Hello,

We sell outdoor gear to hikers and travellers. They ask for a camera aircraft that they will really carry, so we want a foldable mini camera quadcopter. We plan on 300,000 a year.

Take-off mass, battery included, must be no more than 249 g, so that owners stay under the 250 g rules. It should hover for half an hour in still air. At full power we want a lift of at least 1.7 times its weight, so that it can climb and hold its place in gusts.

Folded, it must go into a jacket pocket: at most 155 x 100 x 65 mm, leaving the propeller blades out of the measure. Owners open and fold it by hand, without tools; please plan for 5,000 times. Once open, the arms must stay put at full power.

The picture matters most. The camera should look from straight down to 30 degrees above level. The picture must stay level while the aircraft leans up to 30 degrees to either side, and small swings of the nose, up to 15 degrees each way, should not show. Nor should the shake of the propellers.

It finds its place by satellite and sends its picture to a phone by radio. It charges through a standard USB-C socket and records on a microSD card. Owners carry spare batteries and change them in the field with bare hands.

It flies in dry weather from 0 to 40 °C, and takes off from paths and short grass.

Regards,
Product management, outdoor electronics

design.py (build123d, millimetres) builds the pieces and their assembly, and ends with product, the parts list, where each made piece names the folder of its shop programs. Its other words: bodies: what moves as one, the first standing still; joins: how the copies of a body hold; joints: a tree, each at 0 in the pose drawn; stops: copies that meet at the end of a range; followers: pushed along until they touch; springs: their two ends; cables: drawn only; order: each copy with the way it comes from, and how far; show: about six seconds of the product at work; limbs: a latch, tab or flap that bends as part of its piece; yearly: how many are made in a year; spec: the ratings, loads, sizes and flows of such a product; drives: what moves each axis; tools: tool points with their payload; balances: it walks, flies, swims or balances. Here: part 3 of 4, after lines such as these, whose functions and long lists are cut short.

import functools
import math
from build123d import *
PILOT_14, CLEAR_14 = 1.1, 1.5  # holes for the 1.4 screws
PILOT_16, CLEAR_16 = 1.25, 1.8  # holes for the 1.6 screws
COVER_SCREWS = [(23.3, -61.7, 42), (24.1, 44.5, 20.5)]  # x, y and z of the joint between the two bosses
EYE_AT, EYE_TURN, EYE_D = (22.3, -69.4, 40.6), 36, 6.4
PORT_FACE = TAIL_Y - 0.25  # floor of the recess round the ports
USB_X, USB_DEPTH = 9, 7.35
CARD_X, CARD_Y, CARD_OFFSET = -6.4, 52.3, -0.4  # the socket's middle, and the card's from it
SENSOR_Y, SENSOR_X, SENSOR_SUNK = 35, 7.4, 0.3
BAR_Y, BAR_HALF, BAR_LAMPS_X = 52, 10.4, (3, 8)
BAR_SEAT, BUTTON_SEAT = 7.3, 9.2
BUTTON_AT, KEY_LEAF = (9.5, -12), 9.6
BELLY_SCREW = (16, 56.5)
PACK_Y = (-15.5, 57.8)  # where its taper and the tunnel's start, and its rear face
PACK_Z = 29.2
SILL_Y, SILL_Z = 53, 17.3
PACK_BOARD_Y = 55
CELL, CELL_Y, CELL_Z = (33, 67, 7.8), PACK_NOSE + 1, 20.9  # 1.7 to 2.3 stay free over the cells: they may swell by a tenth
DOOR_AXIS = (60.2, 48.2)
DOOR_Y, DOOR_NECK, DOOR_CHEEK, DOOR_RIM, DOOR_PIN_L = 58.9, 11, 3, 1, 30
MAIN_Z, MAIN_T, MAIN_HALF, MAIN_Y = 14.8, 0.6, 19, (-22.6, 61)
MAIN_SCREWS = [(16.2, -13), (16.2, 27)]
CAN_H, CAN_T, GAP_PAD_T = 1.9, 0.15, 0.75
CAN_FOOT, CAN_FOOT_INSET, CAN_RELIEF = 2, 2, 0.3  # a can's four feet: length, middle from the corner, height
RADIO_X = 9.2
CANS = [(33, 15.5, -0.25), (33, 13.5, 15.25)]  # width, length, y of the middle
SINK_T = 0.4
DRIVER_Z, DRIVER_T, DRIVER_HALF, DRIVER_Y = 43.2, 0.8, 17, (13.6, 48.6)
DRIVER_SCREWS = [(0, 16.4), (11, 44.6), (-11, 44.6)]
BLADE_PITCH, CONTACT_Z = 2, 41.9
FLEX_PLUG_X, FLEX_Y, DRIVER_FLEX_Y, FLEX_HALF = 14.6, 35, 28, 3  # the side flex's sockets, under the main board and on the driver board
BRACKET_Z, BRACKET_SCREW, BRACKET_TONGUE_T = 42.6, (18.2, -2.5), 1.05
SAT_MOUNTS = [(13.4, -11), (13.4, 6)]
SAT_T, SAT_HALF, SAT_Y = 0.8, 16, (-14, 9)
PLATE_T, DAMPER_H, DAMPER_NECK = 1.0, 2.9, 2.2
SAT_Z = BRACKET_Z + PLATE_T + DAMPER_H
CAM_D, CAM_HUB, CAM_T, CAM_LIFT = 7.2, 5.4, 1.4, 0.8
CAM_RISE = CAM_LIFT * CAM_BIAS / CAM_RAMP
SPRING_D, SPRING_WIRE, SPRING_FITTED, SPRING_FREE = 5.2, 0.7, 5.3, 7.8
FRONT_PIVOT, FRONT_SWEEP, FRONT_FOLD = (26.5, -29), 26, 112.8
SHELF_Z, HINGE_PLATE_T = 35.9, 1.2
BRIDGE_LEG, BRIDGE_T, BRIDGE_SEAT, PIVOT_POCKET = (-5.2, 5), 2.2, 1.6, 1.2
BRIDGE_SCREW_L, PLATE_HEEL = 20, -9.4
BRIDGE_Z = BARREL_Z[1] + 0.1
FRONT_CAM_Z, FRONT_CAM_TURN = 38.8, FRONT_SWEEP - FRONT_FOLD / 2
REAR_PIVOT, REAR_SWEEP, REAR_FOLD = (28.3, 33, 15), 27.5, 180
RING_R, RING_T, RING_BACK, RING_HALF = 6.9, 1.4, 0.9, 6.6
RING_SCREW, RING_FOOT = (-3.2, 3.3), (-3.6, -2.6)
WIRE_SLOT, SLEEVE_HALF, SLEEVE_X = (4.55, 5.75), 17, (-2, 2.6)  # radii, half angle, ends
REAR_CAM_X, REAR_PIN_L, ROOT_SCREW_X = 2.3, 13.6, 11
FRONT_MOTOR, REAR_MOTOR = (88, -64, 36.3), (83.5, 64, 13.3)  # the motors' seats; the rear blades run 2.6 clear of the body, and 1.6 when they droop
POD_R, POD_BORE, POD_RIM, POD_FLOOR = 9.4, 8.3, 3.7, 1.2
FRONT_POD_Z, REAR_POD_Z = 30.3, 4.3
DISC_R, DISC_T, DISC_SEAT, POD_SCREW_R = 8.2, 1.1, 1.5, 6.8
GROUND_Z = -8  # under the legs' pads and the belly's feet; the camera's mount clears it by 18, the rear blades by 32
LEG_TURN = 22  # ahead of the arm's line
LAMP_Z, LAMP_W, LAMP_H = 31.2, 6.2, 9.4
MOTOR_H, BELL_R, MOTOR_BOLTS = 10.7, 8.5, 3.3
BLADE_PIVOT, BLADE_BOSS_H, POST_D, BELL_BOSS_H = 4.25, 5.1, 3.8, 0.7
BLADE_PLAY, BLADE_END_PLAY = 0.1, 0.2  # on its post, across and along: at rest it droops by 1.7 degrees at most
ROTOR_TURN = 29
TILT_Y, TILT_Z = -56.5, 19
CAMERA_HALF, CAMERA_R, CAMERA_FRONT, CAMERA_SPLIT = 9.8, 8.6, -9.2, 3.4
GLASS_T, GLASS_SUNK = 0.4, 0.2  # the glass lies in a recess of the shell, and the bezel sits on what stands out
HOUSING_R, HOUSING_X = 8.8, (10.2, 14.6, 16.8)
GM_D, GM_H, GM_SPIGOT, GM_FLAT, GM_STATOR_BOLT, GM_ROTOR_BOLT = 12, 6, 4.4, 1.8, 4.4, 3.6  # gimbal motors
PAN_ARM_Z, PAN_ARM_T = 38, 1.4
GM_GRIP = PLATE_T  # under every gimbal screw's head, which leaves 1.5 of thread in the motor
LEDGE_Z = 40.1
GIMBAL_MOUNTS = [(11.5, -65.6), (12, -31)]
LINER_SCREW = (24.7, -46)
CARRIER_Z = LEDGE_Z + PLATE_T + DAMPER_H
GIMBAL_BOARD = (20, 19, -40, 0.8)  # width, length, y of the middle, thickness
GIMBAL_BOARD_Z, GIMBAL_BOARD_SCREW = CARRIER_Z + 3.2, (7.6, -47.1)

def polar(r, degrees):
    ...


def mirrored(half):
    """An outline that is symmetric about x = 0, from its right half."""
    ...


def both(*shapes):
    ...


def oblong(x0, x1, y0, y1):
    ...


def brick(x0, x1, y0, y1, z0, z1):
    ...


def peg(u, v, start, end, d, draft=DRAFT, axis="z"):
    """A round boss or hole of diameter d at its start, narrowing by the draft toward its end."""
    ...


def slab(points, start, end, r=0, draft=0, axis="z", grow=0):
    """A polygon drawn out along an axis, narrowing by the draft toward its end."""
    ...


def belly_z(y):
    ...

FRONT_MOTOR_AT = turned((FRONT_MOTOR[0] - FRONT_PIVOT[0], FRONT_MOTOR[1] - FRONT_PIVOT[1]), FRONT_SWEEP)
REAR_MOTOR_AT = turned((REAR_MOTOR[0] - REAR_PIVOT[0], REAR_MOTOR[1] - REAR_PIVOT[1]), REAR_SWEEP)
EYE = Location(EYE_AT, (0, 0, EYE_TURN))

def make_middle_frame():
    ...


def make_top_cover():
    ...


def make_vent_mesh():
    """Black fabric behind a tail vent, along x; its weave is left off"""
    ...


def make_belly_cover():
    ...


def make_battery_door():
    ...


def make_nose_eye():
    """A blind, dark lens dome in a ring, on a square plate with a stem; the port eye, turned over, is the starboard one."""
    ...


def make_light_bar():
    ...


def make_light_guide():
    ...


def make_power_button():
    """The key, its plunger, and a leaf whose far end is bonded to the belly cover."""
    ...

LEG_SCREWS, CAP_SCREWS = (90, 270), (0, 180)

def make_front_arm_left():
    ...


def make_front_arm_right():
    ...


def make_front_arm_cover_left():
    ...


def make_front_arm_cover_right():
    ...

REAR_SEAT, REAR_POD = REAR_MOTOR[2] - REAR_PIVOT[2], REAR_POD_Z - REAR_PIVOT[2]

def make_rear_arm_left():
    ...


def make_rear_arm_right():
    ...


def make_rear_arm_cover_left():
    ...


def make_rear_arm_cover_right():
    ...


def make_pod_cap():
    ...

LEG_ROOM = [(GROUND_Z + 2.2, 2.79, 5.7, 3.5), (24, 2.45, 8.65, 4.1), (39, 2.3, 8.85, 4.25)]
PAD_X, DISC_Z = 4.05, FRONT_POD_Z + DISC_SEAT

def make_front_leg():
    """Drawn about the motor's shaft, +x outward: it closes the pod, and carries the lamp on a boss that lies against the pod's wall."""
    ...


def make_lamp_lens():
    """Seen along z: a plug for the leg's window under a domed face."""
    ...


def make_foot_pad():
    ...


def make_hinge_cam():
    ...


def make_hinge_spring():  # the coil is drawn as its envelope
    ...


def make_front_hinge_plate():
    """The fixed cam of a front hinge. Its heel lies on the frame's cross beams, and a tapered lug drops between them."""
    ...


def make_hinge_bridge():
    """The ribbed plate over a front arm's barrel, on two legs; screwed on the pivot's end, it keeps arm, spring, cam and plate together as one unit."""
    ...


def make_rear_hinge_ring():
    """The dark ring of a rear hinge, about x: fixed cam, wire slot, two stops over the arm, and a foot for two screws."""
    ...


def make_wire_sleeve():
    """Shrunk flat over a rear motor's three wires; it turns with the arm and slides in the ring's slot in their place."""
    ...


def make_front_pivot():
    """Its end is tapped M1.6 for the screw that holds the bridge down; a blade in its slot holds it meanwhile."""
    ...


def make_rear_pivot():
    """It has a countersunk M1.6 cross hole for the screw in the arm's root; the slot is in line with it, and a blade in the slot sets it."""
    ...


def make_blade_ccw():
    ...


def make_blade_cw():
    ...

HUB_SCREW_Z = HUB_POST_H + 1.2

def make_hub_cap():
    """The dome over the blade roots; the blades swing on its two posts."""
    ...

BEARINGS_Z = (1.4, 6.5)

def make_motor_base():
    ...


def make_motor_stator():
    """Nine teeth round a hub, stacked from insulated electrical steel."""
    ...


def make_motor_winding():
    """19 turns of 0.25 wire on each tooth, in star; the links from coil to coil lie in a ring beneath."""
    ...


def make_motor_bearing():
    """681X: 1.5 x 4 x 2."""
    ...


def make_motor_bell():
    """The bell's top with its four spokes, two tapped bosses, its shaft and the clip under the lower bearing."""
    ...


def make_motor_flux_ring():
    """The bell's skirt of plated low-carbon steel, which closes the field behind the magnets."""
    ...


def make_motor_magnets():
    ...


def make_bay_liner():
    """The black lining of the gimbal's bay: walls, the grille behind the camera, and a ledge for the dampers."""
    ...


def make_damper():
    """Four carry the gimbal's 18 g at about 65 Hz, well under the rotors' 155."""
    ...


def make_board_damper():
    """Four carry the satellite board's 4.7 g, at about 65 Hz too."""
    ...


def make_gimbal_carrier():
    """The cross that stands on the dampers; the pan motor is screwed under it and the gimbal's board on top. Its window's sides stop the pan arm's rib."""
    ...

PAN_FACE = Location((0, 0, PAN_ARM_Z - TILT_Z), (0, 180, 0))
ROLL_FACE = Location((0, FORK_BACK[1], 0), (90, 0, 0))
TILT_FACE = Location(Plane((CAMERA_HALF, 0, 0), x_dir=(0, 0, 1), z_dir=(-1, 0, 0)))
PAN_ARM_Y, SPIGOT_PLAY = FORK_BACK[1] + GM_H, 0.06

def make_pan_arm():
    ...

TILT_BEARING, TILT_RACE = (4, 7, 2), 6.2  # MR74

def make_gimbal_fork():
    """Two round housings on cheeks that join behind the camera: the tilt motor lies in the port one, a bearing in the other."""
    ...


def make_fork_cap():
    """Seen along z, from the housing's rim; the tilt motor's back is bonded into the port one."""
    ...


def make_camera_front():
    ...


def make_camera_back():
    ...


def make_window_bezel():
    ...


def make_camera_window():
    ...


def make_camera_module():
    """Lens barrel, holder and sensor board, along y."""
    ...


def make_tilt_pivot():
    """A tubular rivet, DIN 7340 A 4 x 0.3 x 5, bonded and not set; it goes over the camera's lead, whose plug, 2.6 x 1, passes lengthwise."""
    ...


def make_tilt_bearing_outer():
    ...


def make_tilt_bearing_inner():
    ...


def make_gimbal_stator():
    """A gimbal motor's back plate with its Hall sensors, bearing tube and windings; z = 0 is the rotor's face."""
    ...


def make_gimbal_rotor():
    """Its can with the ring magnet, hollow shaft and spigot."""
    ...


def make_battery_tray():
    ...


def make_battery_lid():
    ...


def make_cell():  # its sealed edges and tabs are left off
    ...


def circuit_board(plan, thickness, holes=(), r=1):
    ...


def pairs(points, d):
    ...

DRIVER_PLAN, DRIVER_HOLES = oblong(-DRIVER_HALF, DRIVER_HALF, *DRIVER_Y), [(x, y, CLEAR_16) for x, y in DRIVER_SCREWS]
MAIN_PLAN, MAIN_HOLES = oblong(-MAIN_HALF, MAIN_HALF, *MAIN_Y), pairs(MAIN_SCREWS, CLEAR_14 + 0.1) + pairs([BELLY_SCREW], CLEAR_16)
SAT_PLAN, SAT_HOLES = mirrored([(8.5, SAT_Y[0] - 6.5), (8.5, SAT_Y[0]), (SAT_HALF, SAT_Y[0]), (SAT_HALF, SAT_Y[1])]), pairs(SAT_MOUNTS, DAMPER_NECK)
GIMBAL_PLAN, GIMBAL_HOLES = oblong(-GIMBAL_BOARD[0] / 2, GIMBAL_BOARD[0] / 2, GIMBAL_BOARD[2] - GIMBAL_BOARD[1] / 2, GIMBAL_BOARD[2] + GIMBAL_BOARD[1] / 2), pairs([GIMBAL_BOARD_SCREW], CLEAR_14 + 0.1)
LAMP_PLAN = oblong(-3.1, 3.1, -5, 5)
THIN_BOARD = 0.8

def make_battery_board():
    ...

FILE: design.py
def make_battery_socket():
    """Eight sprung contacts in a block; z = 0 lies on the board."""
    with BuildPart() as socket:
        Box(17.4, 2.6, 3.4, align=(Align.CENTER, Align.CENTER, Align.MIN))
        with Locations((0, 0, 2.2)), GridLocations(BLADE_PITCH, 0, 8, 1):
            Box(0.44, 2.1, 3.4, mode=Mode.SUBTRACT)
    return socket.part


# ================================================================ boards and what they carry
def make_driver_board():
    return circuit_board(DRIVER_PLAN, DRIVER_T, DRIVER_HOLES)


def make_main_board():
    return circuit_board(MAIN_PLAN, MAIN_T, MAIN_HOLES, 2)


def make_satellite_board():
    return circuit_board(SAT_PLAN, SAT_T, SAT_HOLES)


def make_gimbal_board():
    return circuit_board(GIMBAL_PLAN, GIMBAL_BOARD[3], GIMBAL_HOLES)


def make_lamp_board():
    return circuit_board(LAMP_PLAN, THIN_BOARD)


def make_battery_plug():
    """Eight gold blades, three a pole and two for data, in a block that hangs under the driver board's rear edge."""
    with BuildPart() as plug:
        add(brick(-8.6, 8.6, -2.8, 0.6, -2.1, 0))
        with Locations((0, 3, CONTACT_Z - DRIVER_Z)), GridLocations(BLADE_PITCH, 0, 8, 1):
            Box(0.4, 5, 1.5)
    return plug.part


def make_board_bracket():
    """Carries the satellite board's dampers; its tongue lies on the driver board under the front screw."""
    (fx, fy), (rx, ry) = SAT_MOUNTS
    tongue = DRIVER_Z + DRIVER_T - BRACKET_Z
    with BuildPart() as bracket:
        add(slab(mirrored([(fx + 2.8, fy - 2.8), (fx + 2.8, -6), (BRACKET_SCREW[0] + 1.8, -4.4), (BRACKET_SCREW[0] + 1.8, -0.6), (rx + 2.8, 1), (rx + 2.8, 11.5)]), 0, PLATE_T, 1))
        add(brick(-18.6, 18.6, 10.7, 11.9, 0, tongue + 1.4))
        add(slab(mirrored([(6, 11.4), (1.7, DRIVER_SCREWS[0][1] + 1.8)]), tongue, tongue + BRACKET_TONGUE_T, 1))
        add(both(slab([(1, -10.5), (9.6, -10.5), (9.6, 8), (1, 8)], -1, 2, 1.5)), mode=Mode.SUBTRACT)
        add([peg(*DRIVER_SCREWS[0], 0, 4, CLEAR_16, 0), *both(peg(*BRACKET_SCREW, -1, 2, CLEAR_14, 0), *(peg(x, y, -1, 2, DAMPER_NECK, 0) for x, y in SAT_MOUNTS))], mode=Mode.SUBTRACT)
    return bracket.part


def make_patch_antenna():
    with BuildPart() as patch:
        with BuildSketch():
            RectangleRounded(12, 12, 1.2)
        extrude(amount=3.9)
        add([slab([(-5, -4), (-4, -5), (5, -5), (5, 4), (4, 5), (-5, 5)], 3.9, 4), peg(0, -0.8, 4, 4.5, 2.4, 30)])
    return patch.part


def make_inertial_unit():
    with BuildPart() as unit:
        Box(13, 5, 3, align=(Align.CENTER, Align.CENTER, Align.MIN))
        fillet(unit.edges().filter_by(Axis.Z) + unit.edges().group_by(Axis.Z)[-1], 1)
    return unit.part


def shield_can(width, length):
    """It stands on four soldered feet; between them its rim clears the board's tracks."""
    with BuildPart() as can:
        Box(width, length, CAN_H, align=(Align.CENTER, Align.CENTER, Align.MAX))
        Box(width - 2 * CAN_T, length - 2 * CAN_T, CAN_H - CAN_T, align=(Align.CENTER, Align.CENTER, Align.MAX), mode=Mode.SUBTRACT)
        with BuildSketch():
            Rectangle(width, length)
            with GridLocations(0, length - 2 * CAN_FOOT_INSET, 1, 2):
                Rectangle(width, CAN_FOOT, mode=Mode.SUBTRACT)
        extrude(amount=-CAN_RELIEF, mode=Mode.SUBTRACT)
    return can.part


def make_processor_can():
    return shield_can(*CANS[0][:2])


def make_radio_can():
    return shield_can(*CANS[1][:2])


def make_gap_pad():
    """Leads a chip's heat into its can. The paste between can and heat sink is left off"""
    with BuildPart() as pad:
        Box(8, 8, GAP_PAD_T, align=(Align.CENTER, Align.CENTER, Align.MIN))
    return pad.part


def make_down_sensor():
    """The downward camera between the rangefinder's two windows; z = 0 lies on the board."""
    reach = belly_z(SENSOR_Y) + 0.3 - MAIN_Z
    with BuildPart() as sensor:
        add([slab(oblong(-11, 11, -3.6, 3.6), 0, -3, 2.5), peg(0, 0, -3, reach + 1, 5.4, 0), peg(0, 0, -3, reach, 3, 0), *both(peg(SENSOR_X, 0, -3, reach, 5.8, 0))])
    return sensor.part


def make_usb_socket():
    """USB-C receptacle like GCT USB4105: mouth 8.34 x 2.56, 6.2 deep; z = 0 lies on the board, the mouth faces +y. Its tails and stakes are left off"""
    with BuildPart() as socket:
        add(slab(oblong(-4.47, 4.47, -3.26, 0), -USB_DEPTH, 0, 1.4, axis="y"))
        add(slab(oblong(-4.17, 4.17, -2.91, -0.35), -6.2, 1, 1.2, axis="y"), mode=Mode.SUBTRACT)
        add(brick(-3.35, 3.35, -6.4, -1.75, -1.98, -1.28))
    return socket.part


def make_card_socket():
    """Push-push socket like Hirose DM3AT, about its middle. A microSD card, 15 x 11 x 1, locks with its end at y = 9.7; a push of 0.8 throws it out by 4."""
    with BuildPart() as socket:
        add(brick(-6.9, 6.9, -7.8, 8.1, -1.7, 0))
        add(brick(CARD_OFFSET - 5.6, CARD_OFFSET + 5.6, -6.2, 9, -1.5, -0.4), mode=Mode.SUBTRACT)
    return socket.part


def make_leg_antenna():
    with BuildPart() as antenna:
        Box(0.4, 5, 18, align=(Align.MIN, Align.CENTER, Align.MIN))
    return antenna.part


SINK_RIBS, SINK_PITCH, SINK_DEPTH = 6, 4.4, 2.2
SINK_FIRST = -6.6
SINK_Y, SINK_PAD_Y, SINK_HALF = (-15.6, 49), (24.2, 29.6), 18.4
SINK_HOLES = pairs(MAIN_SCREWS, CLEAR_14 + 0.1)
SINK_WINDOW, SINK_WINDOW_R = oblong(-11.6, 11.6, SENSOR_Y - 4.2, SENSOR_Y + 4.2), 2.8


def sink_profile():
    """The heat sink's upper face, as (y, z): pads on the board, ribs on the cans, and a plate over the rear parts."""
    can, low = MAIN_Z - CAN_H, MAIN_Z - CAN_H - SINK_DEPTH
    ribs = [(SINK_FIRST + k * SINK_PITCH + y, z) for k in range(SINK_RIBS) for y, z in ((0.7, can), (1.7, low), (2.7, low), (3.7, can))]
    return [(SINK_Y[0], MAIN_Z), (-10.4, MAIN_Z), (-9, can), *ribs, (22.8, can), *((y, MAIN_Z) for y in SINK_PAD_Y), (31, can - 0.4), (SINK_Y[1], can - 0.4)]


def corrugated(profile, half):
    with BuildPart() as sheet:
        with BuildSketch(Plane.YZ):
            with BuildLine():
                FilletPolyline(*((y, z - SINK_T / 2) for y, z in profile), radius=0.7)
                offset(amount=SINK_T / 2, side=Side.BOTH, kind=Kind.INTERSECTION)
            make_face()
        extrude(amount=half, both=True)
    return sheet.part


def make_heat_sink():
    with BuildPart() as sink:
        add(corrugated(sink_profile(), SINK_HALF))
        # cut back beside the belly cover's flanks, and round the button, the lamps and the downward sensors
        add([*both(slab(oblong(SINK_HALF - 1.9, 22, -8.4, 22.2), 9, 16, 0.8)), slab(oblong(-13.6, 13.6, -18, -9.2), 10, 16, 0.8), slab(SINK_WINDOW, 10, 16, SINK_WINDOW_R)], mode=Mode.SUBTRACT)
        add([peg(x, y, 14, 16, d, 0) for x, y, d in SINK_HOLES], mode=Mode.SUBTRACT)
    return sink.part


# ================================================================ screws and pins
def screw(d, length, head_d, head_h, point=None):
    """A cross-head screw; its head bears on z = 0, and a thread-forming one has a point."""
    tip = [(d / 2, point - length), (0.1 * d, -length)] if point else [(d / 2, 0.12 * d - length), (0.38 * d, -length)]
    with BuildPart() as part:
        with BuildSketch(Plane.XZ):
            Polygon((0, head_h), (head_d / 2 - min(0.5 * head_h, 0.6), head_h), (head_d / 2, 0.5 * head_h), (head_d / 2, 0), (d / 2, 0), *tip, (0, -length), align=None)
        revolve(axis=Axis.Z)
        with BuildSketch(Plane.XY.offset(head_h)):
            Rectangle(1.05 * d, 0.22 * d)
            Rectangle(0.22 * d, 1.05 * d)
        extrude(amount=-0.6 * head_h, mode=Mode.SUBTRACT)
    return part.part


def tapping_screw(d, length):
    return screw(d, length, round(1.9 * d, 1), 0.83 * d, 0.8 * d)


def dowel(d, length):
    with BuildPart() as pin:
        Cylinder(d / 2, length, align=(Align.CENTER, Align.CENTER, Align.MIN))
        chamfer(pin.edges().filter_by(GeomType.CIRCLE), d / 10)
    return pin.part


# ================================================================ where the copies stand
SIDES = {1: "left", -1: "right"}
UP, DOWN, PORT, STARBOARD, AFT, AHEAD = (0, 0, 1), (0, 0, -1), (1, 0, 0), (-1, 0, 0), (0, 1, 0), (0, -1, 0)
WORLD = Pos(0, 0, -GROUND_Z)  # the hull's heights count from 8 above the ground; this stands the aircraft on z = 0
GIMBAL = WORLD * Location((0, TILT_Y, TILT_Z))
OVER = Location((0, 0, 0), (180, 0, 0))
ALONG_X = Location((0, 0, 0), (0, 90, 0))
FRONT = {s: WORLD * Location((s * FRONT_PIVOT[0], FRONT_PIVOT[1], 0), (0, 0, 90 - s * (90 + FRONT_SWEEP))) for s in SIDES}
REAR = {s: WORLD * Location((s * REAR_PIVOT[0], *REAR_PIVOT[1:]), (0, 0, 90 - s * (90 + REAR_SWEEP))) for s in SIDES}
SHELF = {s: WORLD * Location((s * FRONT_PIVOT[0], FRONT_PIVOT[1], SHELF_Z), (0, 0, 90 - s * 90)) for s in SIDES}
ARMS = ["front left", "front right", "rear left", "rear right"]
HINGES = [*FRONT.values(), *REAR.values()]
SEATS = [FRONT[s] * Pos(FRONT_MOTOR_AT[0], s * FRONT_MOTOR_AT[1], FRONT_MOTOR[2]) for s in SIDES] + [REAR[s] * Pos(REAR_MOTOR_AT[0], s * REAR_MOTOR_AT[1], REAR_SEAT) for s in SIDES]
ROTORS = [Location(seat.position, (0, 0, ROTOR_TURN)) for seat in SEATS]
SPINS = (-1, 1, 1, -1)  # seen from above, 1 is anticlockwise
BLADES = [[rotor * Rot(0, 0, a) * Pos(BLADE_PIVOT, 0, MOTOR_H + BLADE_END_PLAY / 2) for a in (0, 180)] for rotor in ROTORS]
CAMS = [FRONT[s] * Location((0, 0, FRONT_CAM_Z + CAM_RISE), (0, 0, s * FRONT_CAM_TURN)) for s in SIDES] + [REAR[s] * Pos(REAR_CAM_X + CAM_RISE, 0, 0) * ALONG_X * Rot(0, 0, s * 90) for s in SIDES]
LEGS = [seat * Location((0, 0, -FRONT_MOTOR[2]), (0, 0, -s * LEG_TURN)) for seat, s in zip(SEATS, SIDES)]
CAPS = [seat * Pos(0, 0, REAR_POD_Z + DISC_SEAT - REAR_MOTOR[2]) for seat in SEATS[2:]]

DISCS = [(leg * Pos(0, 0, DISC_Z), LEG_SCREWS) for leg in LEGS] + [(cap, CAP_SCREWS) for cap in CAPS]
LAMPS = [leg * Location(Plane((0, 0, LAMP_Z), x_dir=(0, 1, 0), z_dir=(1, 0, 0))) for leg in LEGS]
LAMP_BOARDS = [lamp * Pos(0, -5, 2.6) for lamp in LAMPS]
CELL_PADS_X, CELL_PADS_Z = 11, (CELL_Z + CELL[2] / 2, CELL_Z + 1.5 * CELL[2])
PACK_BOARD = WORLD * Location((0, PACK_BOARD_Y + THIN_BOARD, 0), (90, 0, 0))
GIMBAL_MOTORS = [GIMBAL * face for face in (PAN_FACE, ROLL_FACE, TILT_FACE)]
TILT_SEAT = GIMBAL * Pos(-HOUSING_X[0] - 0.9, 0, 0) * Rot(0, -90, 0)
PATCH_AT, IMU_Y = (2, -2.5), -17
MESHES = [WORLD * Location((s * 20.52, 48.5, 43.4), (0, -s * 3.3, s * 3.1)) for s in SIDES]


def each_side(points, z):
    return [WORLD * Pos(s * x, y, z) for x, y in points for s in SIDES]


if __name__ == "__main__":
    motor_base, motor_stator, motor_bearing, motor_bell, motor_magnets = make_motor_base(), make_motor_stator(), make_motor_bearing(), make_motor_bell(), make_motor_magnets()
    motor_winding, flux_ring = make_motor_winding(), make_motor_flux_ring()
    blade_cw, blade_ccw, hub_cap, cam, spring = make_blade_cw(), make_blade_ccw(), make_hub_cap(), make_hinge_cam(), make_hinge_spring()
    hinge_plate, bridge, ring, rear_pivot, front_pivot = make_front_hinge_plate(), make_hinge_bridge(), make_rear_hinge_ring(), make_rear_pivot(), make_front_pivot()
    front_leg, pod_cap, lens, lamp_board, antenna, pad = make_front_leg(), make_pod_cap(), make_lamp_lens(), make_lamp_board(), make_leg_antenna(), make_foot_pad()
    eye, damper, gimbal_stator, gimbal_rotor, fork_cap, cell = make_nose_eye(), make_damper(), make_gimbal_stator(), make_gimbal_rotor(), make_fork_cap(), make_cell()
    motor_screw, gimbal_screw, blade_screw, root_screw = screw(1.4, 3, 2.4, 0.6), screw(1.4, 2.5, 2.2, 0.5), screw(2, 8, 3.1, 0.7), screw(1.6, 5, 3.2, 1.3)
    shell_screw, bridge_screw, small_screw, wide_screw = tapping_screw(1.6, 5), tapping_screw(1.6, BRIDGE_SCREW_L), tapping_screw(1.4, 4), screw(1.6, 4, 6.6, 0.8, 0.8)
    belly_screw, board_screw, pod_screw, pivot_screw = tapping_screw(1.6, 6), tapping_screw(1.4, 5), screw(1.4, 4, 2.4, 0.5, 0.7), screw(1.6, 3, 3, 0.6)
    sleeve, gap_pad, board_damper, mesh = make_wire_sleeve(), make_gap_pad(), make_board_damper(), make_vent_mesh()
    assembly = Compound(children=[
        WORLD * make_middle_frame(),  # Middle frame-1
        WORLD * make_top_cover(),  # Top cover-1
        *[place * mesh for place in MESHES],  # Vent mesh
        WORLD * make_belly_cover(),  # Belly cover-1
        WORLD * make_battery_door(),  # Battery door-1
        WORLD * Pos(-DOOR_PIN_L / 2, *DOOR_AXIS) * ALONG_X * dowel(1, DOOR_PIN_L),  # Door pin-1
        WORLD * EYE * eye,  # Nose eye-1
        WORLD * Location((-EYE_AT[0], *EYE_AT[1:]), (0, 0, -EYE_TURN)) * Rot(0, 180, 0) * eye,  # Nose eye-2
        WORLD * Pos(0, BAR_Y, BAR_SEAT) * make_light_bar(),  # Light bar-1
        WORLD * Pos(0, BUTTON_AT[1], BUTTON_SEAT) * make_light_guide(),  # Light guide-1
        WORLD * Pos(*BUTTON_AT, BUTTON_SEAT) * make_power_button(),  # Power button-1
        *[WORLD * Pos(s * x, y, z - 1.2) * OVER * shell_screw for x, y, z in COVER_SCREWS for s in SIDES],  # Shell screw
        *[place * belly_screw for place in each_side([BELLY_SCREW], SILL_Z)],  # Belly screw
        *[place * shell_screw for place in each_side([LINER_SCREW], LEDGE_Z + PLATE_T) + [WORLD * Pos(*DRIVER_SCREWS[0], DRIVER_Z + DRIVER_T + BRACKET_TONGUE_T)]],  # Shell screw
        FRONT[1] * make_front_arm_left(),  # Front arm left-1
        FRONT[-1] * make_front_arm_right(),  # Front arm right-1
        REAR[1] * make_rear_arm_left(),  # Rear arm left-1
        REAR[-1] * make_rear_arm_right(),  # Rear arm right-1
        FRONT[1] * make_front_arm_cover_left(),  # Front arm cover left-1
        FRONT[-1] * make_front_arm_cover_right(),  # Front arm cover right-1
        REAR[1] * make_rear_arm_cover_left(),  # Rear arm cover left-1
        REAR[-1] * make_rear_arm_cover_right(),  # Rear arm cover right-1
        *[place * front_leg for place in LEGS],  # Front leg
        *[place * pod_cap for place in CAPS],  # Pod cap
        *[place * Pos(*polar(POD_SCREW_R, a), -DISC_T) * OVER * pod_screw for place, angles in DISCS for a in angles],  # Pod screw
        *[lamp * Pos(0, 0, POD_R + 0.15) * lens for lamp in LAMPS],  # Lamp lens
        *[place * lamp_board for place in LAMP_BOARDS],  # Lamp board
        *[place * Pos(LEG_ROOM[0][1] + 0.01, 0, LEG_ROOM[0][0]) * Rot(0, -0.65, 0) * antenna for place in LEGS],  # Leg antenna
        *[place * Pos(PAD_X, 0, GROUND_Z) * pad for place in LEGS],  # Foot pad
        *[shelf * hinge_plate for shelf in SHELF.values()],  # Front hinge plate
        *[shelf * OVER * front_pivot for shelf in SHELF.values()],  # Front pivot
        *[shelf * Pos(0, 0, BRIDGE_Z - SHELF_Z) * bridge for shelf in SHELF.values()],  # Hinge bridge
        *[shelf * Pos(0, 0, BRIDGE_Z + BRIDGE_T - SHELF_Z) * pivot_screw for shelf in SHELF.values()],  # Pivot screw
        *[shelf * Pos(BRIDGE_LEG[0], s * BRIDGE_LEG[1], BRIDGE_Z + BRIDGE_SEAT - SHELF_Z) * bridge_screw for shelf in SHELF.values() for s in SIDES],  # Bridge screw
        *[place * ring for place in REAR.values()],  # Rear hinge ring
        *[place * Rot(90 - 90 * s, 0, 0) * sleeve for s, place in REAR.items()],  # Wire sleeve
        *[place * Pos(-RING_BACK, 0, 0) * Rot(0, -90, 180) * rear_pivot for place in REAR.values()],  # Rear pivot
        *[place * Pos(ROOT_SCREW_X, 0, -4.2) * OVER * root_screw for place in REAR.values()],  # Root screw
        *[place * Pos(RING_SCREW[0], s * RING_SCREW[1], RING_FOOT[1]) * small_screw for place in REAR.values() for s in SIDES],  # Small screw
        *[place * cam for place in CAMS],  # Hinge cam
        *[place * Pos(0, 0, CAM_T) * spring for place in CAMS],  # Hinge spring
        *[seat * motor_base for seat in SEATS],  # Motor base
        *[seat * motor_stator for seat in SEATS],  # Motor stator
        *[seat * motor_winding for seat in SEATS],  # Motor winding
        *[seat * Pos(0, 0, z) * motor_bearing for seat in SEATS for z in BEARINGS_Z],  # Motor bearing
        *[rotor * motor_bell for rotor in ROTORS],  # Motor bell
        *[rotor * flux_ring for rotor in ROTORS],  # Motor flux ring
        *[rotor * motor_magnets for rotor in ROTORS],  # Motor magnets
        *[seat * Pos(*polar(MOTOR_BOLTS, a), -POD_FLOOR) * OVER * motor_screw for seat in SEATS for a in (60, 180, 300)],  # Motor screw
        *[place * blade_cw for pair, spin in zip(BLADES, SPINS) if spin < 0 for place in pair],  # Blade CW
        *[place * blade_ccw for pair, spin in zip(BLADES, SPINS) if spin > 0 for place in pair],  # Blade CCW
        *[rotor * Pos(0, 0, MOTOR_H) * hub_cap for rotor in ROTORS],  # Hub cap
        *[rotor * Pos(s * BLADE_PIVOT, 0, MOTOR_H + HUB_SCREW_Z) * blade_screw for rotor in ROTORS for s in SIDES],  # Blade screw
        WORLD * make_bay_liner(),  # Bay liner-1
        *[place * damper for place in each_side(GIMBAL_MOUNTS, LEDGE_Z + PLATE_T)],  # Damper
        *[place * board_damper for place in each_side(SAT_MOUNTS, BRACKET_Z + PLATE_T)],  # Board damper
        WORLD * Pos(0, 0, CARRIER_Z) * make_gimbal_carrier(),  # Gimbal carrier-1
        WORLD * Pos(0, 0, GIMBAL_BOARD_Z) * make_gimbal_board(),  # Gimbal board-1
        *[place * small_screw for place in each_side([GIMBAL_BOARD_SCREW], GIMBAL_BOARD_Z + GIMBAL_BOARD[3]) + each_side([BRACKET_SCREW], BRACKET_Z + PLATE_T)],  # Small screw
        *[place * gimbal_stator for place in GIMBAL_MOTORS],  # Gimbal stator
        *[place * gimbal_rotor for place in GIMBAL_MOTORS],  # Gimbal rotor
        *[place * Pos(s * GM_STATOR_BOLT, 0, -GM_H - GM_GRIP) * OVER * gimbal_screw for place in GIMBAL_MOTORS[:2] for s in SIDES],  # Gimbal screw
        *[place * Pos(s * GM_ROTOR_BOLT, 0, GM_GRIP) * gimbal_screw for place in GIMBAL_MOTORS[:2] for s in SIDES],  # Gimbal screw
        GIMBAL * make_pan_arm(),  # Pan arm-1
        GIMBAL * make_gimbal_fork(),  # Gimbal fork-1
        *[GIMBAL * Pos(s * HOUSING_X[1], 0, 0) * Rot(0, s * 90, 0) * fork_cap for s in SIDES],  # Fork cap
        TILT_SEAT * make_tilt_bearing_outer(),  # Tilt bearing outer-1
        TILT_SEAT * make_tilt_bearing_inner(),  # Tilt bearing inner-1
        TILT_SEAT * Pos(0, 0, TILT_BEARING[2]) * make_tilt_pivot(),  # Tilt pivot-1
        GIMBAL * make_camera_front(),  # Camera front-1
        GIMBAL * make_camera_back(),  # Camera back-1
        GIMBAL * make_camera_module(),  # Camera module-1
        GIMBAL * Pos(0, CAMERA_FRONT + GLASS_SUNK, 0) * make_camera_window(),  # Camera window-1
        GIMBAL * Pos(0, CAMERA_FRONT, 0) * make_window_bezel(),  # Window bezel-1
        WORLD * Pos(0, 0, DRIVER_Z) * make_driver_board(),  # Driver board-1
        WORLD * Pos(0, DRIVER_Y[1], DRIVER_Z) * make_battery_plug(),  # Battery plug-1
        *[WORLD * Pos(x, y, DRIVER_Z + DRIVER_T) * wide_screw for x, y in DRIVER_SCREWS[1:]],  # Wide screw
        WORLD * Pos(0, 0, BRACKET_Z) * make_board_bracket(),  # Board bracket-1
        WORLD * Pos(0, 0, SAT_Z) * make_satellite_board(),  # Satellite board-1
        WORLD * Pos(*PATCH_AT, SAT_Z + SAT_T) * make_patch_antenna(),  # Patch antenna-1
        WORLD * Pos(0, IMU_Y, SAT_Z + SAT_T) * make_inertial_unit(),  # Inertial unit-1
        WORLD * Pos(0, 0, MAIN_Z) * make_main_board(),  # Main board-1
        WORLD * Pos(0, CANS[0][2], MAIN_Z) * make_processor_can(),  # Processor can-1
        WORLD * Pos(0, CANS[1][2], MAIN_Z) * make_radio_can(),  # Radio can-1
        *[WORLD * Pos(x, can[2], MAIN_Z - CAN_H + CAN_T) * gap_pad for x, can in zip((0, RADIO_X), CANS)],  # Gap pad
        WORLD * Pos(0, SENSOR_Y, MAIN_Z) * make_down_sensor(),  # Down sensor-1
        WORLD * Pos(USB_X, PORT_FACE, MAIN_Z) * make_usb_socket(),  # USB socket-1
        WORLD * Pos(CARD_X, CARD_Y, MAIN_Z) * make_card_socket(),  # Card socket-1
        WORLD * make_heat_sink(),  # Heat sink-1
        *[place * OVER * board_screw for place in each_side(MAIN_SCREWS, MAIN_Z - SINK_T)],  # Board screw
        WORLD * make_battery_tray(),  # Battery tray-1
        WORLD * make_battery_lid(),  # Battery lid-1
        *[WORLD * Pos(0, CELL_Y, z) * cell for z in CELL_PADS_Z],  # Cell
        PACK_BOARD * make_battery_board(),  # Battery board-1
        PACK_BOARD * Pos(0, CONTACT_Z, THIN_BOARD) * make_battery_socket(),  # Battery socket-1
    ])


def spot(place, x=0, y=0, z=0):
    return [round(v, 3) for v in (place * Pos(x, y, z)).position]


def way(place, direction):
    return [round(b - a, 4) for a, b in zip(place.position, (place * Pos(*direction)).position)]


def lead(d, colour, route, side=1, place=0.0):
    """One wire of a bundle. Each row of its route is body, frame, point, direction and the step from wire to wire; it is given for the port side."""
    through = []
    for body, frame, point, heading, *step in route:
        at, along = spot(frame, *(Vector(point) + Vector(*step) * place)), way(frame, Vector(heading).normalized())
        through.append([body.replace("left", SIDES[side]), [side * at[0], *at[1:]], [side * along[0], *along[1:]]])
    return {"d": d, "finish": f"{colour} plastic", "through": through}


def on(body, frame, *rows):
    return [(body, frame, *row) for row in rows]


def in_groove(x, degrees, inward, step):
    """A row on the circle of the rear hinge's wire groove."""
    (y, z), (u, v) = polar(sum(WIRE_SLOT) / 2, degrees), polar(1, degrees + 90)
    ahead, aside = polar(1, inward)
    return (x, y, z), (-aside, ahead * u, ahead * v), (step * ahead, step * aside * u, step * aside * v)


# Where the leads are soldered or plugged; port side. Every socket faces an open side: up under the top cover, or down under the belly cover.
MOTOR_PAD_X, MOTOR_PADS_Y, MOTOR_PAD_PITCH = 15.2, (20, 36.6), 2.6
ANTENNA_PLUG, LAMP_PLUG, GIMBAL_SOCKET, SATELLITE_SOCKET = (10.2, -19.2), (15.3, -19.2), (3.6, -19.2), (-4.4, -19.2)  # under the main board's front edge
CAMERA_SOCKET, FLEX_SOCKET, PAN_SOCKET, ROLL_SOCKET, TILT_SOCKET = (0, -47), (0, -33), (-7.4, -35.6), (-7.4, -41.8), (7.4, -41.8)  # on the gimbal board
LAMP_PAD_PITCH, PLUG_H = 1.6, 0.9
WIRE, SLEEVE_D = 0.8, 2.6
MX, MY = FRONT_MOTOR_AT
ON_DRIVER, ON_GIMBAL_BOARD = DRIVER_Z + DRIVER_T + WIRE / 2, GIMBAL_BOARD_Z + GIMBAL_BOARD[3] + PLUG_H


def under_main(socket, short, step):
    """Down in front of the main board, and round its edge to a socket beneath."""
    x, y = socket
    return on("frame", WORLD, ((x, MAIN_Y[0] - 3, 16.7), (0, -0.05, -1), step), ((x, MAIN_Y[0], MAIN_Z - PLUG_H - 0.2), (0, 1, 0), step), ((x, y - short, MAIN_Z - PLUG_H), (0, 1, 0), step))


# A front arm's six leads pass its hinge in one braided sleeve that lies round the barrel. Folding pushes 14 of it through the slot, into a loop that hangs in the bay.
SLEEVE_ROUTE = on("front left arm", FRONT[1], ((19, MY - 0.5, 40.4), (-1, 0, 0.05), UP), ((13.4, MY + 0.2, 41), (-1, 0.3, 0), UP), ((10.4, -1.2, 41), (-0.5, 0.87, 0), UP)) + on(
    "frame", WORLD, ((25, -20.9, 41), (-1, 0.15, 0), UP), ((19.6, -20.7, 40.4), (-1, -0.1, -0.3), (-0.3, 0, 0.95)), ((10.6, -22, 33), (-0.1, 0, -1), (-1, 0, 0.1)))


def in_sleeve(aside, pitch):
    """A row of three leads in the sleeve, beside its middle."""
    return [(body, frame, Vector(point) + Vector(step).cross(Vector(heading)).normalized() * aside, heading, Vector(step) * pitch) for body, frame, point, heading, step in SLEEVE_ROUTE]


FRONT_MOTOR_ROUTE = on(
    "front left arm", FRONT[1],
    ((MX - 4.4, MY, 40.6), (-0.3, 0, -1), (0, 0.9, 0)), ((MX - 8.4, MY, 37.6), (-1, 0, 0), (0, 0.9, 0)), ((51, MY, 37.4), (-1, 0, 0), (0, 0.9, 0)), ((36, MY, 38.6), (-1, 0, 0.1), (0, 0.64, 0.64)),
) + in_sleeve(-0.3, 0.78) + on(
    "frame", WORLD,
    ((14.2, -20.2, 28.4), (1, 0.5, 0), (0, 0, -0.9)), ((18, -18.6, 33), (0.25, 0.1, 1), (0.85, 0, -0.2)), ((19.9, -17.3, 38.4), (0.35, 0.5, 0.7), (0.6, 0.3, -0.55)), ((20.9, -12.4, 40.4), (0, 1, 0.1), (0, 0, -0.9)),
    ((20.7, -3, 40.6), (0, 1, 0), (0, 0, -0.9)), ((20.4, 7, 41.2), (0, 1, 0.2), (0, 0, -0.9)), ((19.4, 14.2, 44.8), (-0.25, 1, 0.3), (0.75, 0, -0.5)),
    ((MOTOR_PAD_X, MOTOR_PADS_Y[0], ON_DRIVER), (-1, 0.15, 0), (0, MOTOR_PAD_PITCH, 0)),
)
# The rear wires turn with the arm as far as the end of their sleeve, and rise from there to a place over the hinge's axis, which is as near open as folded.
REAR_MOTOR_ROUTE = on(
    "rear left arm", REAR[1],
    ((REAR_MOTOR_AT[0] - 2.2, REAR_MOTOR_AT[1] - 3.6, REAR_SEAT + 4.3), (-0.2, -0.3, -1), (0.77, -0.47, 0)), ((REAR_MOTOR_AT[0] - 3.9, REAR_MOTOR_AT[1] - 6.4, -1.2), (-0.52, -0.85, 0), (0.77, -0.47, 0)),
    ((16.4, 25, -1.6), (-0.5, -0.87, 0), (0.8, -0.45, 0)), ((6.3, 8, -1.6), (-0.2, -1, 0), (0.9, 0, 0)),
    *(in_groove(x, degrees, inward, 0.9) for x, degrees, inward in ((6.3, 15, 0), (6.3, 60, 0), (6.3, 105, 0), (6.3, 142, 0), (5.2, 169, 45), (SLEEVE_X[1], 180, 90), (SLEEVE_X[0], 180, 90))),
) + on("frame", REAR[1], ((-5, -3.6, 3.2), (-0.25, 0.6, 0.75), (0.85, 0, 0.3)), ((-5.6, -0.6, 7.2), (-0.4, 0.1, 1), (0.3, -0.8, 0.3))) + on(
    "frame", WORLD,
    ((21.1, 35.2, 26.6), (-0.05, 0, 1), (0, -0.9, 0)), ((20.85, 35.6, 34), (-0.03, 0, 1), (0, -0.9, 0)),
    ((20.25, 36.2, 41.4), (-0.15, 0.1, 1), (0, -1.8, 0)), ((17.2, MOTOR_PADS_Y[1], ON_DRIVER + 0.1), (-1, 0, 0), (0, -MOTOR_PAD_PITCH, 0)), ((MOTOR_PAD_X, MOTOR_PADS_Y[1], ON_DRIVER), (-1, 0, 0), (0, -MOTOR_PAD_PITCH, 0)),
)
# The lamp's two wires and the antenna's lead run together from the pod to their plugs on the main board.
LEG_ROUTE = on(
    "front left arm", FRONT[1], ((MX - 1, MY + 0.2, 33.6), (-1, 0.1, 0), (0, 0.7, 0)), ((55, MY, 34), (-1, 0, 0.05), (0, 0.7, 0)), ((36, MY, 35.6), (-1, 0, 0.1), (0, 0.5, 0.5)),
) + in_sleeve(0.45, 0.6)
ANTENNA_ROUTE = on("front left arm", LEGS[0], ((3.4, -2.4, GROUND_Z + 18), (0.1, 0, 1), (0, 0, 0)), ((5.2, -2.4, 29.5), (0, 0, 1), (0, 0, 0))) + LEG_ROUTE + under_main(ANTENNA_PLUG, 0, (0, 0, 0))
LAMP_ROUTE = on("front left arm", LEGS[0], ((3.65, -0.8, 30), (0, 0, 1), (0, LAMP_PAD_PITCH, 0)), ((3.55, -0.7, 31.4), (-0.1, 0, 1), (0, 1.4, 0))) + LEG_ROUTE + under_main(
    (LAMP_PLUG[0] + 0.6, LAMP_PLUG[1]), 0, (-1.2, 0, 0))


def over_edge(socket, y):
    """From a motor's socket on the gimbal board over the board's side, and down beside the carrier."""
    side = math.copysign(1, socket[0])
    return on("frame", WORLD, ((*socket, ON_GIMBAL_BOARD), (side, 0, 0), AFT), ((side * 11, (socket[1] + y) / 2, ON_GIMBAL_BOARD - 0.3), (side, (y - socket[1]) / 6, -0.4), AFT), ((side * 13, y, 45), DOWN, AFT))


# Each gimbal motor's flex and the camera's coaxial bundle has a plug of its own. They pass outside the pan motor and slide in loops of tape on the pan arm's gussets; the bows above and below give the slack for pan and roll.
FORK_ROUTE = on("frame", WORLD, ((16.4, -45.5, 38.5), (0, 0, -1), AFT)) + on("pan", GIMBAL, ((7.4, 14.2, 12.6), (-0.1, 0.4, -1), (0, 0.9, 0.4))) + on(
    "roll", GIMBAL, ((11.8, 17, 1), (0.45, -0.45, -0.7), (0, 1, 0)), ((13.5, 10.6, 0), AHEAD, DOWN))
PAN_ROUTE = over_edge(PAN_SOCKET, -38.8) + on("frame", WORLD, ((-9.6, -41, 42.6), (0.6, -1, 0), (0.86, 0.5, 0))) + on(
    "frame", GIMBAL, ((*polar(GM_D / 2, 150), PAN_ARM_Z + GM_H - TILT_Z - 0.8), (0.87, -0.5, 0), (0.5, 0.87, 0)))
ROLL_ROUTE = over_edge(ROLL_SOCKET, ROLL_SOCKET[1]) + on("frame", WORLD, ((-15.4, -41, 39), DOWN, AFT)) + on("pan", GIMBAL, ((-7.6, 17, 12), (0.3, 0, -1), AFT), ((-4.3, PAN_ARM_Y - 1.1, 4.3), (0.7, 0, -0.7), AFT))
TILT_ROUTE = over_edge(TILT_SOCKET, TILT_SOCKET[1]) + FORK_ROUTE + on("roll", GIMBAL, ((14.2, 6.1, 0), (0.25, -1, 0), DOWN))
CAMERA_ROUTE = on("frame", WORLD, ((*CAMERA_SOCKET, ON_GIMBAL_BOARD), (0.3, -1, 0)), ((6, -51.8, ON_GIMBAL_BOARD - 0.5), (1, 0.1, -0.3)), ((12.8, -49.4, 45), (0.5, 0.5, -1))) + [row[:4] for row in FORK_ROUTE] + on(
    "roll", GIMBAL, ((13.8, 6.5, 0), (0.15, -1, 0)), ((15.1, 2.2, 0), AHEAD), ((13.4, 0, 0), STARBOARD)) + on("camera", GIMBAL, ((4.9, 0, 0), STARBOARD))


def flat_lead(route, half):
    """A flex, drawn as its two outer conductors: the supply at one edge and its return at the other"""
    return [lead(0.3, "black", route, 1, edge * (half - 0.15)) for edge in (-1, 1)]


GIMBAL_ROUTE = on("frame", WORLD, ((*FLEX_SOCKET, ON_GIMBAL_BOARD), AFT, PORT), ((0.6, -28, ON_GIMBAL_BOARD - 0.3), (0.2, 1, -0.3), PORT), ((GIMBAL_SOCKET[0] - 1, -24.2, 42), DOWN, PORT)) + under_main(GIMBAL_SOCKET, 0, PORT)
SATELLITE_ROUTE = on("frame", WORLD, ((SATELLITE_SOCKET[0], SAT_Y[0] - 5, SAT_Z - 0.5), AHEAD, PORT), ((SATELLITE_SOCKET[0], -23.1, SAT_Z - 3.3), DOWN, PORT)) + under_main(SATELLITE_SOCKET, 1.4, PORT)
# The side flex lies between tunnel and top cover, and drops through the open pocket of the port shoulder.
DRIVER_ROUTE = on("frame", WORLD, *((point, heading, AFT) for point, heading in (
    ((FLEX_PLUG_X, DRIVER_FLEX_Y, DRIVER_Z + DRIVER_T + PLUG_H), PORT), ((17.6, DRIVER_FLEX_Y, DRIVER_Z + DRIVER_T + PLUG_H), (1, 0, -0.1)), ((20.3, DRIVER_FLEX_Y + 0.4, 41), (0.15, 0.1, -1)),
    ((20.85, 29.2, 33), DOWN), ((20.9, 29.6, 25), (0, 0.2, -1)), ((20.4, FLEX_Y - 0.4, 16), (-0.05, 0.3, -1)), ((18.4, FLEX_Y, MAIN_Z - PLUG_H), STARBOARD), ((FLEX_PLUG_X, FLEX_Y, MAIN_Z - PLUG_H), STARBOARD))))

# Supply rails
#   7.7 V, 4.5 A in hover and 13 A at full thrust: two cells -> 20 A fuse, two transistors and the shunt of the gauge -> six of eight blades -> P-channel switch on the driver board -> four three-phase bridges
#   7.7 V, 1.1 A, 1.3 on an empty pack: driver board -> 2 A fuse -> side flex, six contacts of 0.3 A -> main board; 0.7 A of it at most on by the gimbal flex, four contacts, to the gimbal board
#   5 V, 2 A: USB-C socket, with a TVS array on its data and CC lines -> charger on the main board, 1 A up to 8.8 V -> side flex, four contacts -> 1.5 A fuse -> battery; it charges with the aircraft off, and wakes only the charge lamps' controller
#   3.3 V, 0.7 A: converter on the main board -> controller, radio, the video processor's pins, downward sensor, lamps, and by its flex the satellite board
#   1.2 V, 1 A and 1.5 V, 0.5 A: converters on the main board, switched by its controller -> video processor and the memory in its package
#   3.3 V, 0.1 A: a regulator on the driver board; 3.3 V, 0.25 A: a converter on the gimbal board, for it, the Hall sensors and the camera
# Drivers and inputs
#   rotor motors, 1.5 A in hover and 3.5 A peak: three half bridges each on the driver board, under sensorless vector control from an amplified shunt and the bus voltage; red, black and white 26 AWG ETFE wires
#   battery: its gauge counts the charge, balances and guards both cells (4.45 V, thermistor), and reports by I2C over two blades and the side flex; the flight controller warns, returns and lands on it
#   gimbal motors, 0.2 A each, with Hall sensors: three bridge chips on the gimbal board; one flex and one plug each
#   camera: coaxial bundle through the tilt pivot to the gimbal board; its inertial sensor's SPI ends at that board's controller, its lanes, I2C, clock and reset go on by the gimbal flex to the video processor
#   satellite receiver, compass and inertial unit: satellite flex; leg antennas: one coaxial lead each; leg lamps: two wires and a plug each
#   power button: on the main board; a press closes the P-channel switch, the driver board holds it, and after a long press lets go, which cuts all rails. There is no other stop button, and no brake or fan.
cables = [
    *(lead(WIRE, colour, route, side, k) for route in (FRONT_MOTOR_ROUTE, REAR_MOTOR_ROUTE) for side in SIDES for k, colour in enumerate(("red", "black", "white"), -1)),
    *(lead(WIRE, "grey", ANTENNA_ROUTE, side, -1) for side in SIDES),
    *(lead(0.5, colour, LAMP_ROUTE, side, k) for side in SIDES for k, colour in enumerate(("red", "black")[::side])),
    *(lead(SLEEVE_D, "black", SLEEVE_ROUTE, side) for side in SIDES),
    lead(1.4, "black", CAMERA_ROUTE, -1),
    *(core for route, half in ((PAN_ROUTE, 1), (ROLL_ROUTE, 1), (TILT_ROUTE, 1), (GIMBAL_ROUTE, 2.4), (SATELLITE_ROUTE, 2), (DRIVER_ROUTE, FLEX_HALF)) for core in flat_lead(route, half)),
    # the cells' foil tabs, drawn round
    *(lead(1.8, colour, on("battery", WORLD, ((CELL_PADS_X, CELL_Y + CELL[1], z), (0, 1, 0)), ((CELL_PADS_X, PACK_BOARD_Y, z), (0, 1, 0))), side)
      for z, colours in zip(CELL_PADS_Z, (("red", "black"), ("black", "red"))) for side, colour in zip(SIDES, colours)),
]
# ================================================================ the product
GREY, BLACK, DARK = "#d3d5d9 plastic", "black plastic", "#3c3d42 plastic"
ROTOR_MOTOR = "brushless outrunner motor 1403, 2400 kV, N42SH, 7.7 V 25 W"
GIMBAL_MOTOR = "brushless gimbal motor 12 x 6 with Hall sensors, 7.7 V 0.5 W"


def made(name, material, finish, **more):
    return {name: {"folder": name.lower().replace(" ", "_"), "material": material, "finish": finish, **more}}


def bought(name, what, material, finish, grams, **more):
    return {name: {"bought": what, "material": material, "finish": finish, "grams": grams, **more}}


def male(d, pitch, length):
    return [{"male": True, "d": d, "pitch": pitch, "from": [0, 0, 0], "to": [0, 0, -length]}]


def tapped(d, pitch, spots, z0, z1):
    return [{"male": False, "d": d, "pitch": pitch, "from": [x, y, z0], "to": [x, y, z1]} for x, y in spots]


def copies(name, *numbers):
    return [f"{name}-{n}" for n in numbers]


def put(names, way=None, travel=20):
    return {"put": [names] if isinstance(names, str) else names, **({"from": list(way), "travel": travel} if way else {})}


ARM_COPIES = ["Front arm left-1", "Front arm right-1", "Rear arm left-1", "Rear arm right-1"]
COVER_COPIES = [name.replace("arm", "arm cover") for name in ARM_COPIES]
CAP_COPIES = copies("Front leg", 1, 2) + copies("Pod cap", 1, 2)
FIXED_CAMS = copies("Front hinge plate", 1, 2) + copies("Rear hinge ring", 1, 2)
BLADE_COPIES = [copies("Blade CW", 1, 2), copies("Blade CCW", 1, 2), copies("Blade CCW", 3, 4), copies("Blade CW", 3, 4)]
PARKED = [(-side * sweep - ROTOR_TURN) % 180 - 90 for sweep in (90 + FRONT_SWEEP, REAR_SWEEP) for side in SIDES]  # the rotors' angles with their blades along the front arms, and square to the rear hinges' axes
bodies, joints, joins, stops, followers, springs, drives, order, rotor_order = {"frame": ["Middle frame-1"]}, [], [], [], [], [], [], [], []

for k, arm in enumerate(ARMS):
    n, side, front, hinge = k + 1, (1, -1)[k % 2], k < 2, HINGES[k]
    arm_body, cam_body, rotor_body = f"{arm} arm", f"{arm} cam", f"{arm} rotor"
    fixed = [f"Motor base-{n}", f"Motor stator-{n}", f"Motor winding-{n}", *copies("Motor bearing", 2 * n - 1, 2 * n)]
    bell, motor_screws, blade_screws = [f"Motor bell-{n}", f"Motor flux ring-{n}", f"Motor magnets-{n}"], copies("Motor screw", 3 * n - 2, 3 * n - 1, 3 * n), copies("Blade screw", 2 * n - 1, 2 * n)
    own = [f"{name}-{k % 2 + 1}" for name in (("Foot pad", "Leg antenna", "Lamp board", "Lamp lens") if front else ("Rear pivot", "Root screw", "Wire sleeve"))]
    pod_screws = copies("Pod screw", 2 * n - 1, 2 * n)
    bodies[arm_body] = [ARM_COPIES[k], COVER_COPIES[k], CAP_COPIES[k], f"Hinge spring-{n}", *fixed, *motor_screws, *pod_screws, *own]
    bodies[cam_body], bodies[rotor_body] = [f"Hinge cam-{n}"], [*bell, f"Hub cap-{n}", *blade_screws]
    joins += [[COVER_COPIES[k], ARM_COPIES[k], "glue"], *([[name, CAP_COPIES[k], "glue"] for name in own] if front else [[own[2], ARM_COPIES[k], "glue"]])]

    # the fold, held open and shut by its sprung cam; the blades are laid along the arm first
    axis, fold = way(CAMS[k], UP), FRONT_FOLD if front else REAR_FOLD
    first = {rotor_body: PARKED[k], **({f"{ARMS[k + 2]} rotor": PARKED[k + 2], f"{ARMS[k + 2]} fold": REAR_FOLD} if front else {})}
    joints += [{"name": f"{arm} fold", "type": "hinge", "on": "frame", "moves": arm_body, "at": spot(CAMS[k]), "axis": [v * side * (1 if front else -1) for v in axis], "range": [0, fold],
                "after": first, "holds_by": [f"Hinge cam-{n}", FIXED_CAMS[k]], **({} if front else {"lifted": True})},
               {"name": cam_body, "type": "slide", "on": arm_body, "moves": cam_body, "at": spot(CAMS[k]), "axis": axis, "range": [0, round(CAM_LIFT - CAM_RISE, 2)]},
               {"name": rotor_body, "type": "hinge", "on": arm_body, "moves": rotor_body, "at": spot(ROTORS[k], 0, 0, 5), "axis": UP}]
    stops += [{"joint": f"{arm} fold", "at": at, "between": [name, "Middle frame-1" if front else FIXED_CAMS[k]]} for at, name in ((0, ARM_COPIES[k]), (fold, (CAP_COPIES if front else ARM_COPIES)[k]))]
    followers.append({"joint": cam_body, "between": [f"Hinge cam-{n}", FIXED_CAMS[k]], "toward": -1})
    springs.append({"copy": f"Hinge spring-{n}", "from": [cam_body, spot(CAMS[k], 0, 0, CAM_T)], "to": [arm_body, spot(CAMS[k], 0, 0, CAM_T + SPRING_FITTED)]})
    # 4 mN m an ampere: 0.65 N of thrust in hover takes 9300 rpm and 6 mN m, 1.2 N takes 12700 rpm and 11 mN m
    drives.append({"joint": rotor_body, "by": [f"Motor stator-{n}", f"Motor bell-{n}"], "rated": 0.008, "peak": 0.014, "speed": 90000})
    for b, (name, place) in enumerate(zip(BLADE_COPIES[k], BLADES[k]), 1):
        bodies[f"{arm} blade {b}"] = [name]
        joints.append({"name": f"{arm} blade {b}", "type": "hinge", "on": rotor_body, "moves": f"{arm} blade {b}", "at": spot(place, 0, 0, 2), "axis": UP, "range": [-90, 90], "holds_by": "load"})

    inward, outward = [-v for v in axis], way(hinge, PORT)
    if front:
        order.append({"group": f"{arm} leg", "steps": [put(CAP_COPIES[k]), put(own[0], DOWN), put(own[1], UP, 53), put(own[2], UP), put(own[3], way(LEGS[k], PORT))]})
    steps = [put(ARM_COPIES[k]), put(fixed + bell, UP), put(motor_screws, DOWN), put(f"@{arm} leg" if front else CAP_COPIES[k], DOWN), put(pod_screws, DOWN, 40),
             put(COVER_COPIES[k], way(hinge, (0, side, 0)) if front else inward), *([] if front else [put(own[2], inward)]), put(f"Hinge spring-{n}", inward), put(f"Hinge cam-{n}", inward), put(FIXED_CAMS[k], inward)]
    if front:
        steps += [put(f"Front pivot-{n}", DOWN), put(f"Hinge bridge-{n}", UP), put(f"Pivot screw-{n}", UP)]
        order += [{"group": arm_body, "steps": steps}, put(f"@{arm_body}", UP, 50), put(copies("Bridge screw", 2 * n - 1, 2 * n), UP, 25)]
    else:
        steps += [put(own[0], inward), put(own[1], DOWN)]
        order += [{"group": arm_body, "steps": steps}, put(f"@{arm_body}", outward), put(copies("Small screw", 2 * n - 5, 2 * n - 4), UP, 40)]
    rotor_order += [{"group": f"{arm} propeller", "steps": [put(f"Hub cap-{n}"), put(BLADE_COPIES[k], DOWN)]}, put(f"@{arm} propeller", UP), put(blade_screws, UP)]

bodies["pan"] = ["Pan arm-1", "Gimbal rotor-1", "Gimbal stator-2", *copies("Gimbal screw", 3, 4, 5, 6)]
bodies["roll"] = ["Gimbal fork-1", "Gimbal rotor-2", "Gimbal stator-3", *copies("Gimbal screw", 7, 8), *copies("Fork cap", 1, 2), "Tilt bearing outer-1"]
bodies["camera"] = ["Camera front-1", "Camera back-1", "Camera module-1", "Camera window-1", "Window bezel-1", "Gimbal rotor-3", "Tilt pivot-1", "Tilt bearing inner-1"]
bodies["door"] = ["Battery door-1"]
bodies["battery"] = ["Battery tray-1", "Battery lid-1", *copies("Cell", 1, 2), "Battery board-1", "Battery socket-1"]
DOOR_CATCH_LIFT, PACK_LATCH_LIFT = 5.6, 5.7
joints += [
    # the drives keep the gimbal to these ranges; unpowered, pan and roll meet their stops 3 degrees further on, and tilt the fork at about 120
    {"name": "pan", "type": "hinge", "on": "frame", "moves": "pan", "at": spot(WORLD, 0, TILT_Y, PAN_ARM_Z + GM_H / 2), "axis": UP, "range": [-20, 20]},
    {"name": "roll", "type": "hinge", "on": "pan", "moves": "roll", "at": spot(GIMBAL_MOTORS[1], 0, 0, -GM_H / 2), "axis": AFT, "range": [-35, 35]},
    {"name": "tilt", "type": "hinge", "on": "roll", "moves": "camera", "at": spot(GIMBAL), "axis": STARBOARD, "range": [-110, 35]},
    {"name": "door", "type": "hinge", "on": "frame", "moves": "door", "at": spot(WORLD, 0, *DOOR_AXIS), "axis": PORT, "range": [0, 152], "after": {"door catch": DOOR_CATCH_LIFT}, "holds_by": ["door catch", "Middle frame-1"]},
    {"name": "battery", "type": "slide", "on": "frame", "moves": "battery", "at": spot(WORLD, 0, PACK_Y[1], PACK_Z), "axis": AFT, "range": [0, 82], "comes_out": True,
     "after": {"door catch": DOOR_CATCH_LIFT, "door": 130, "battery latch": PACK_LATCH_LIFT}, "holds_by": ["battery latch", "Middle frame-1"]},
]
drives += [{"joint": name, "by": [f"Gimbal stator-{n}", f"Gimbal rotor-{n}"], "rated": 0.002, "peak": 0.004, "speed": 100} for n, name in enumerate(("pan", "roll", "tilt"), 1)]
joins += [[name, host, how] for host, how, names in (
    ("Middle frame-1", "glue", copies("Nose eye", 1, 2)),
    ("Middle frame-1", "snap", ["Belly cover-1"]),
    ("Top cover-1", "press", ["Door pin-1"]),  # the pin's knurled end bites into one cheek; it is drawn plain
    ("Top cover-1", "glue", copies("Vent mesh", 1, 2)),
    ("Belly cover-1", "glue", ["Light bar-1", "Light guide-1", "Power button-1"]),
    ("Bay liner-1", "snap", copies("Damper", 1, 2, 3, 4)),
    ("Gimbal carrier-1", "snap", copies("Damper", 1, 2, 3, 4)),
    ("Board bracket-1", "snap", copies("Board damper", 1, 2, 3, 4)),
    ("Satellite board-1", "snap", copies("Board damper", 1, 2, 3, 4)),
    ("Satellite board-1", "solder", ["Patch antenna-1", "Inertial unit-1"]),
    ("Driver board-1", "solder", ["Battery plug-1"]),
    ("Main board-1", "solder", ["Processor can-1", "Radio can-1", "Down sensor-1", "USB socket-1", "Card socket-1"]),
    ("Processor can-1", "glue", ["Gap pad-1"]),
    ("Radio can-1", "glue", ["Gap pad-2"]),
    ("Gimbal fork-1", "glue", [*copies("Fork cap", 1, 2), "Tilt bearing outer-1"]),
    ("Fork cap-1", "glue", ["Gimbal stator-3"]),
    ("Camera front-1", "glue", ["Camera back-1", "Camera module-1", "Camera window-1", "Window bezel-1", "Gimbal rotor-3", "Tilt pivot-1"]),
    ("Tilt pivot-1", "glue", ["Tilt bearing inner-1"]),
    ("Battery tray-1", "weld", ["Battery lid-1"]),  # by ultrasound; the rim's energy director is left off
    ("Battery tray-1", "glue", ["Cell-1", "Battery board-1"]),
    ("Cell-1", "glue", ["Cell-2"]),
    ("Battery board-1", "solder", ["Battery socket-1"]),
) for name in names]

order = [
    put("Middle frame-1"), put(copies("Nose eye", 1, 2), AHEAD), *order,
    {"group": "driver", "steps": [put("Driver board-1"), put("Battery plug-1", DOWN)]},
    put("@driver", UP), put(copies("Wide screw", 1, 2), UP),
    {"group": "satellite board", "steps": [put("Satellite board-1"), put(["Patch antenna-1", "Inertial unit-1"], UP)]},
    {"group": "satellite", "steps": [put("Board bracket-1"), put(copies("Board damper", 1, 2, 3, 4), UP), put("@satellite board", UP)]},
    put("@satellite", UP), put(["Shell screw-7", *copies("Small screw", 7, 8)], UP),
    {"group": "camera", "steps": [put("Camera front-1"), put("Camera module-1", AFT), put("Camera back-1", AFT), put("Camera window-1", AHEAD), put("Window bezel-1", AHEAD)]},
    {"group": "fork", "steps": [put("Gimbal fork-1"), put(["Gimbal stator-2", "Gimbal rotor-2"], AFT), put(copies("Gimbal screw", 7, 8), AHEAD, 30), put(["Tilt bearing outer-1", "Tilt bearing inner-1"], STARBOARD),
                                put("@camera", AHEAD, 30), put("Tilt pivot-1", STARBOARD), put(["Gimbal stator-3", "Gimbal rotor-3"], PORT), put("Fork cap-1", PORT), put("Fork cap-2", STARBOARD)]},
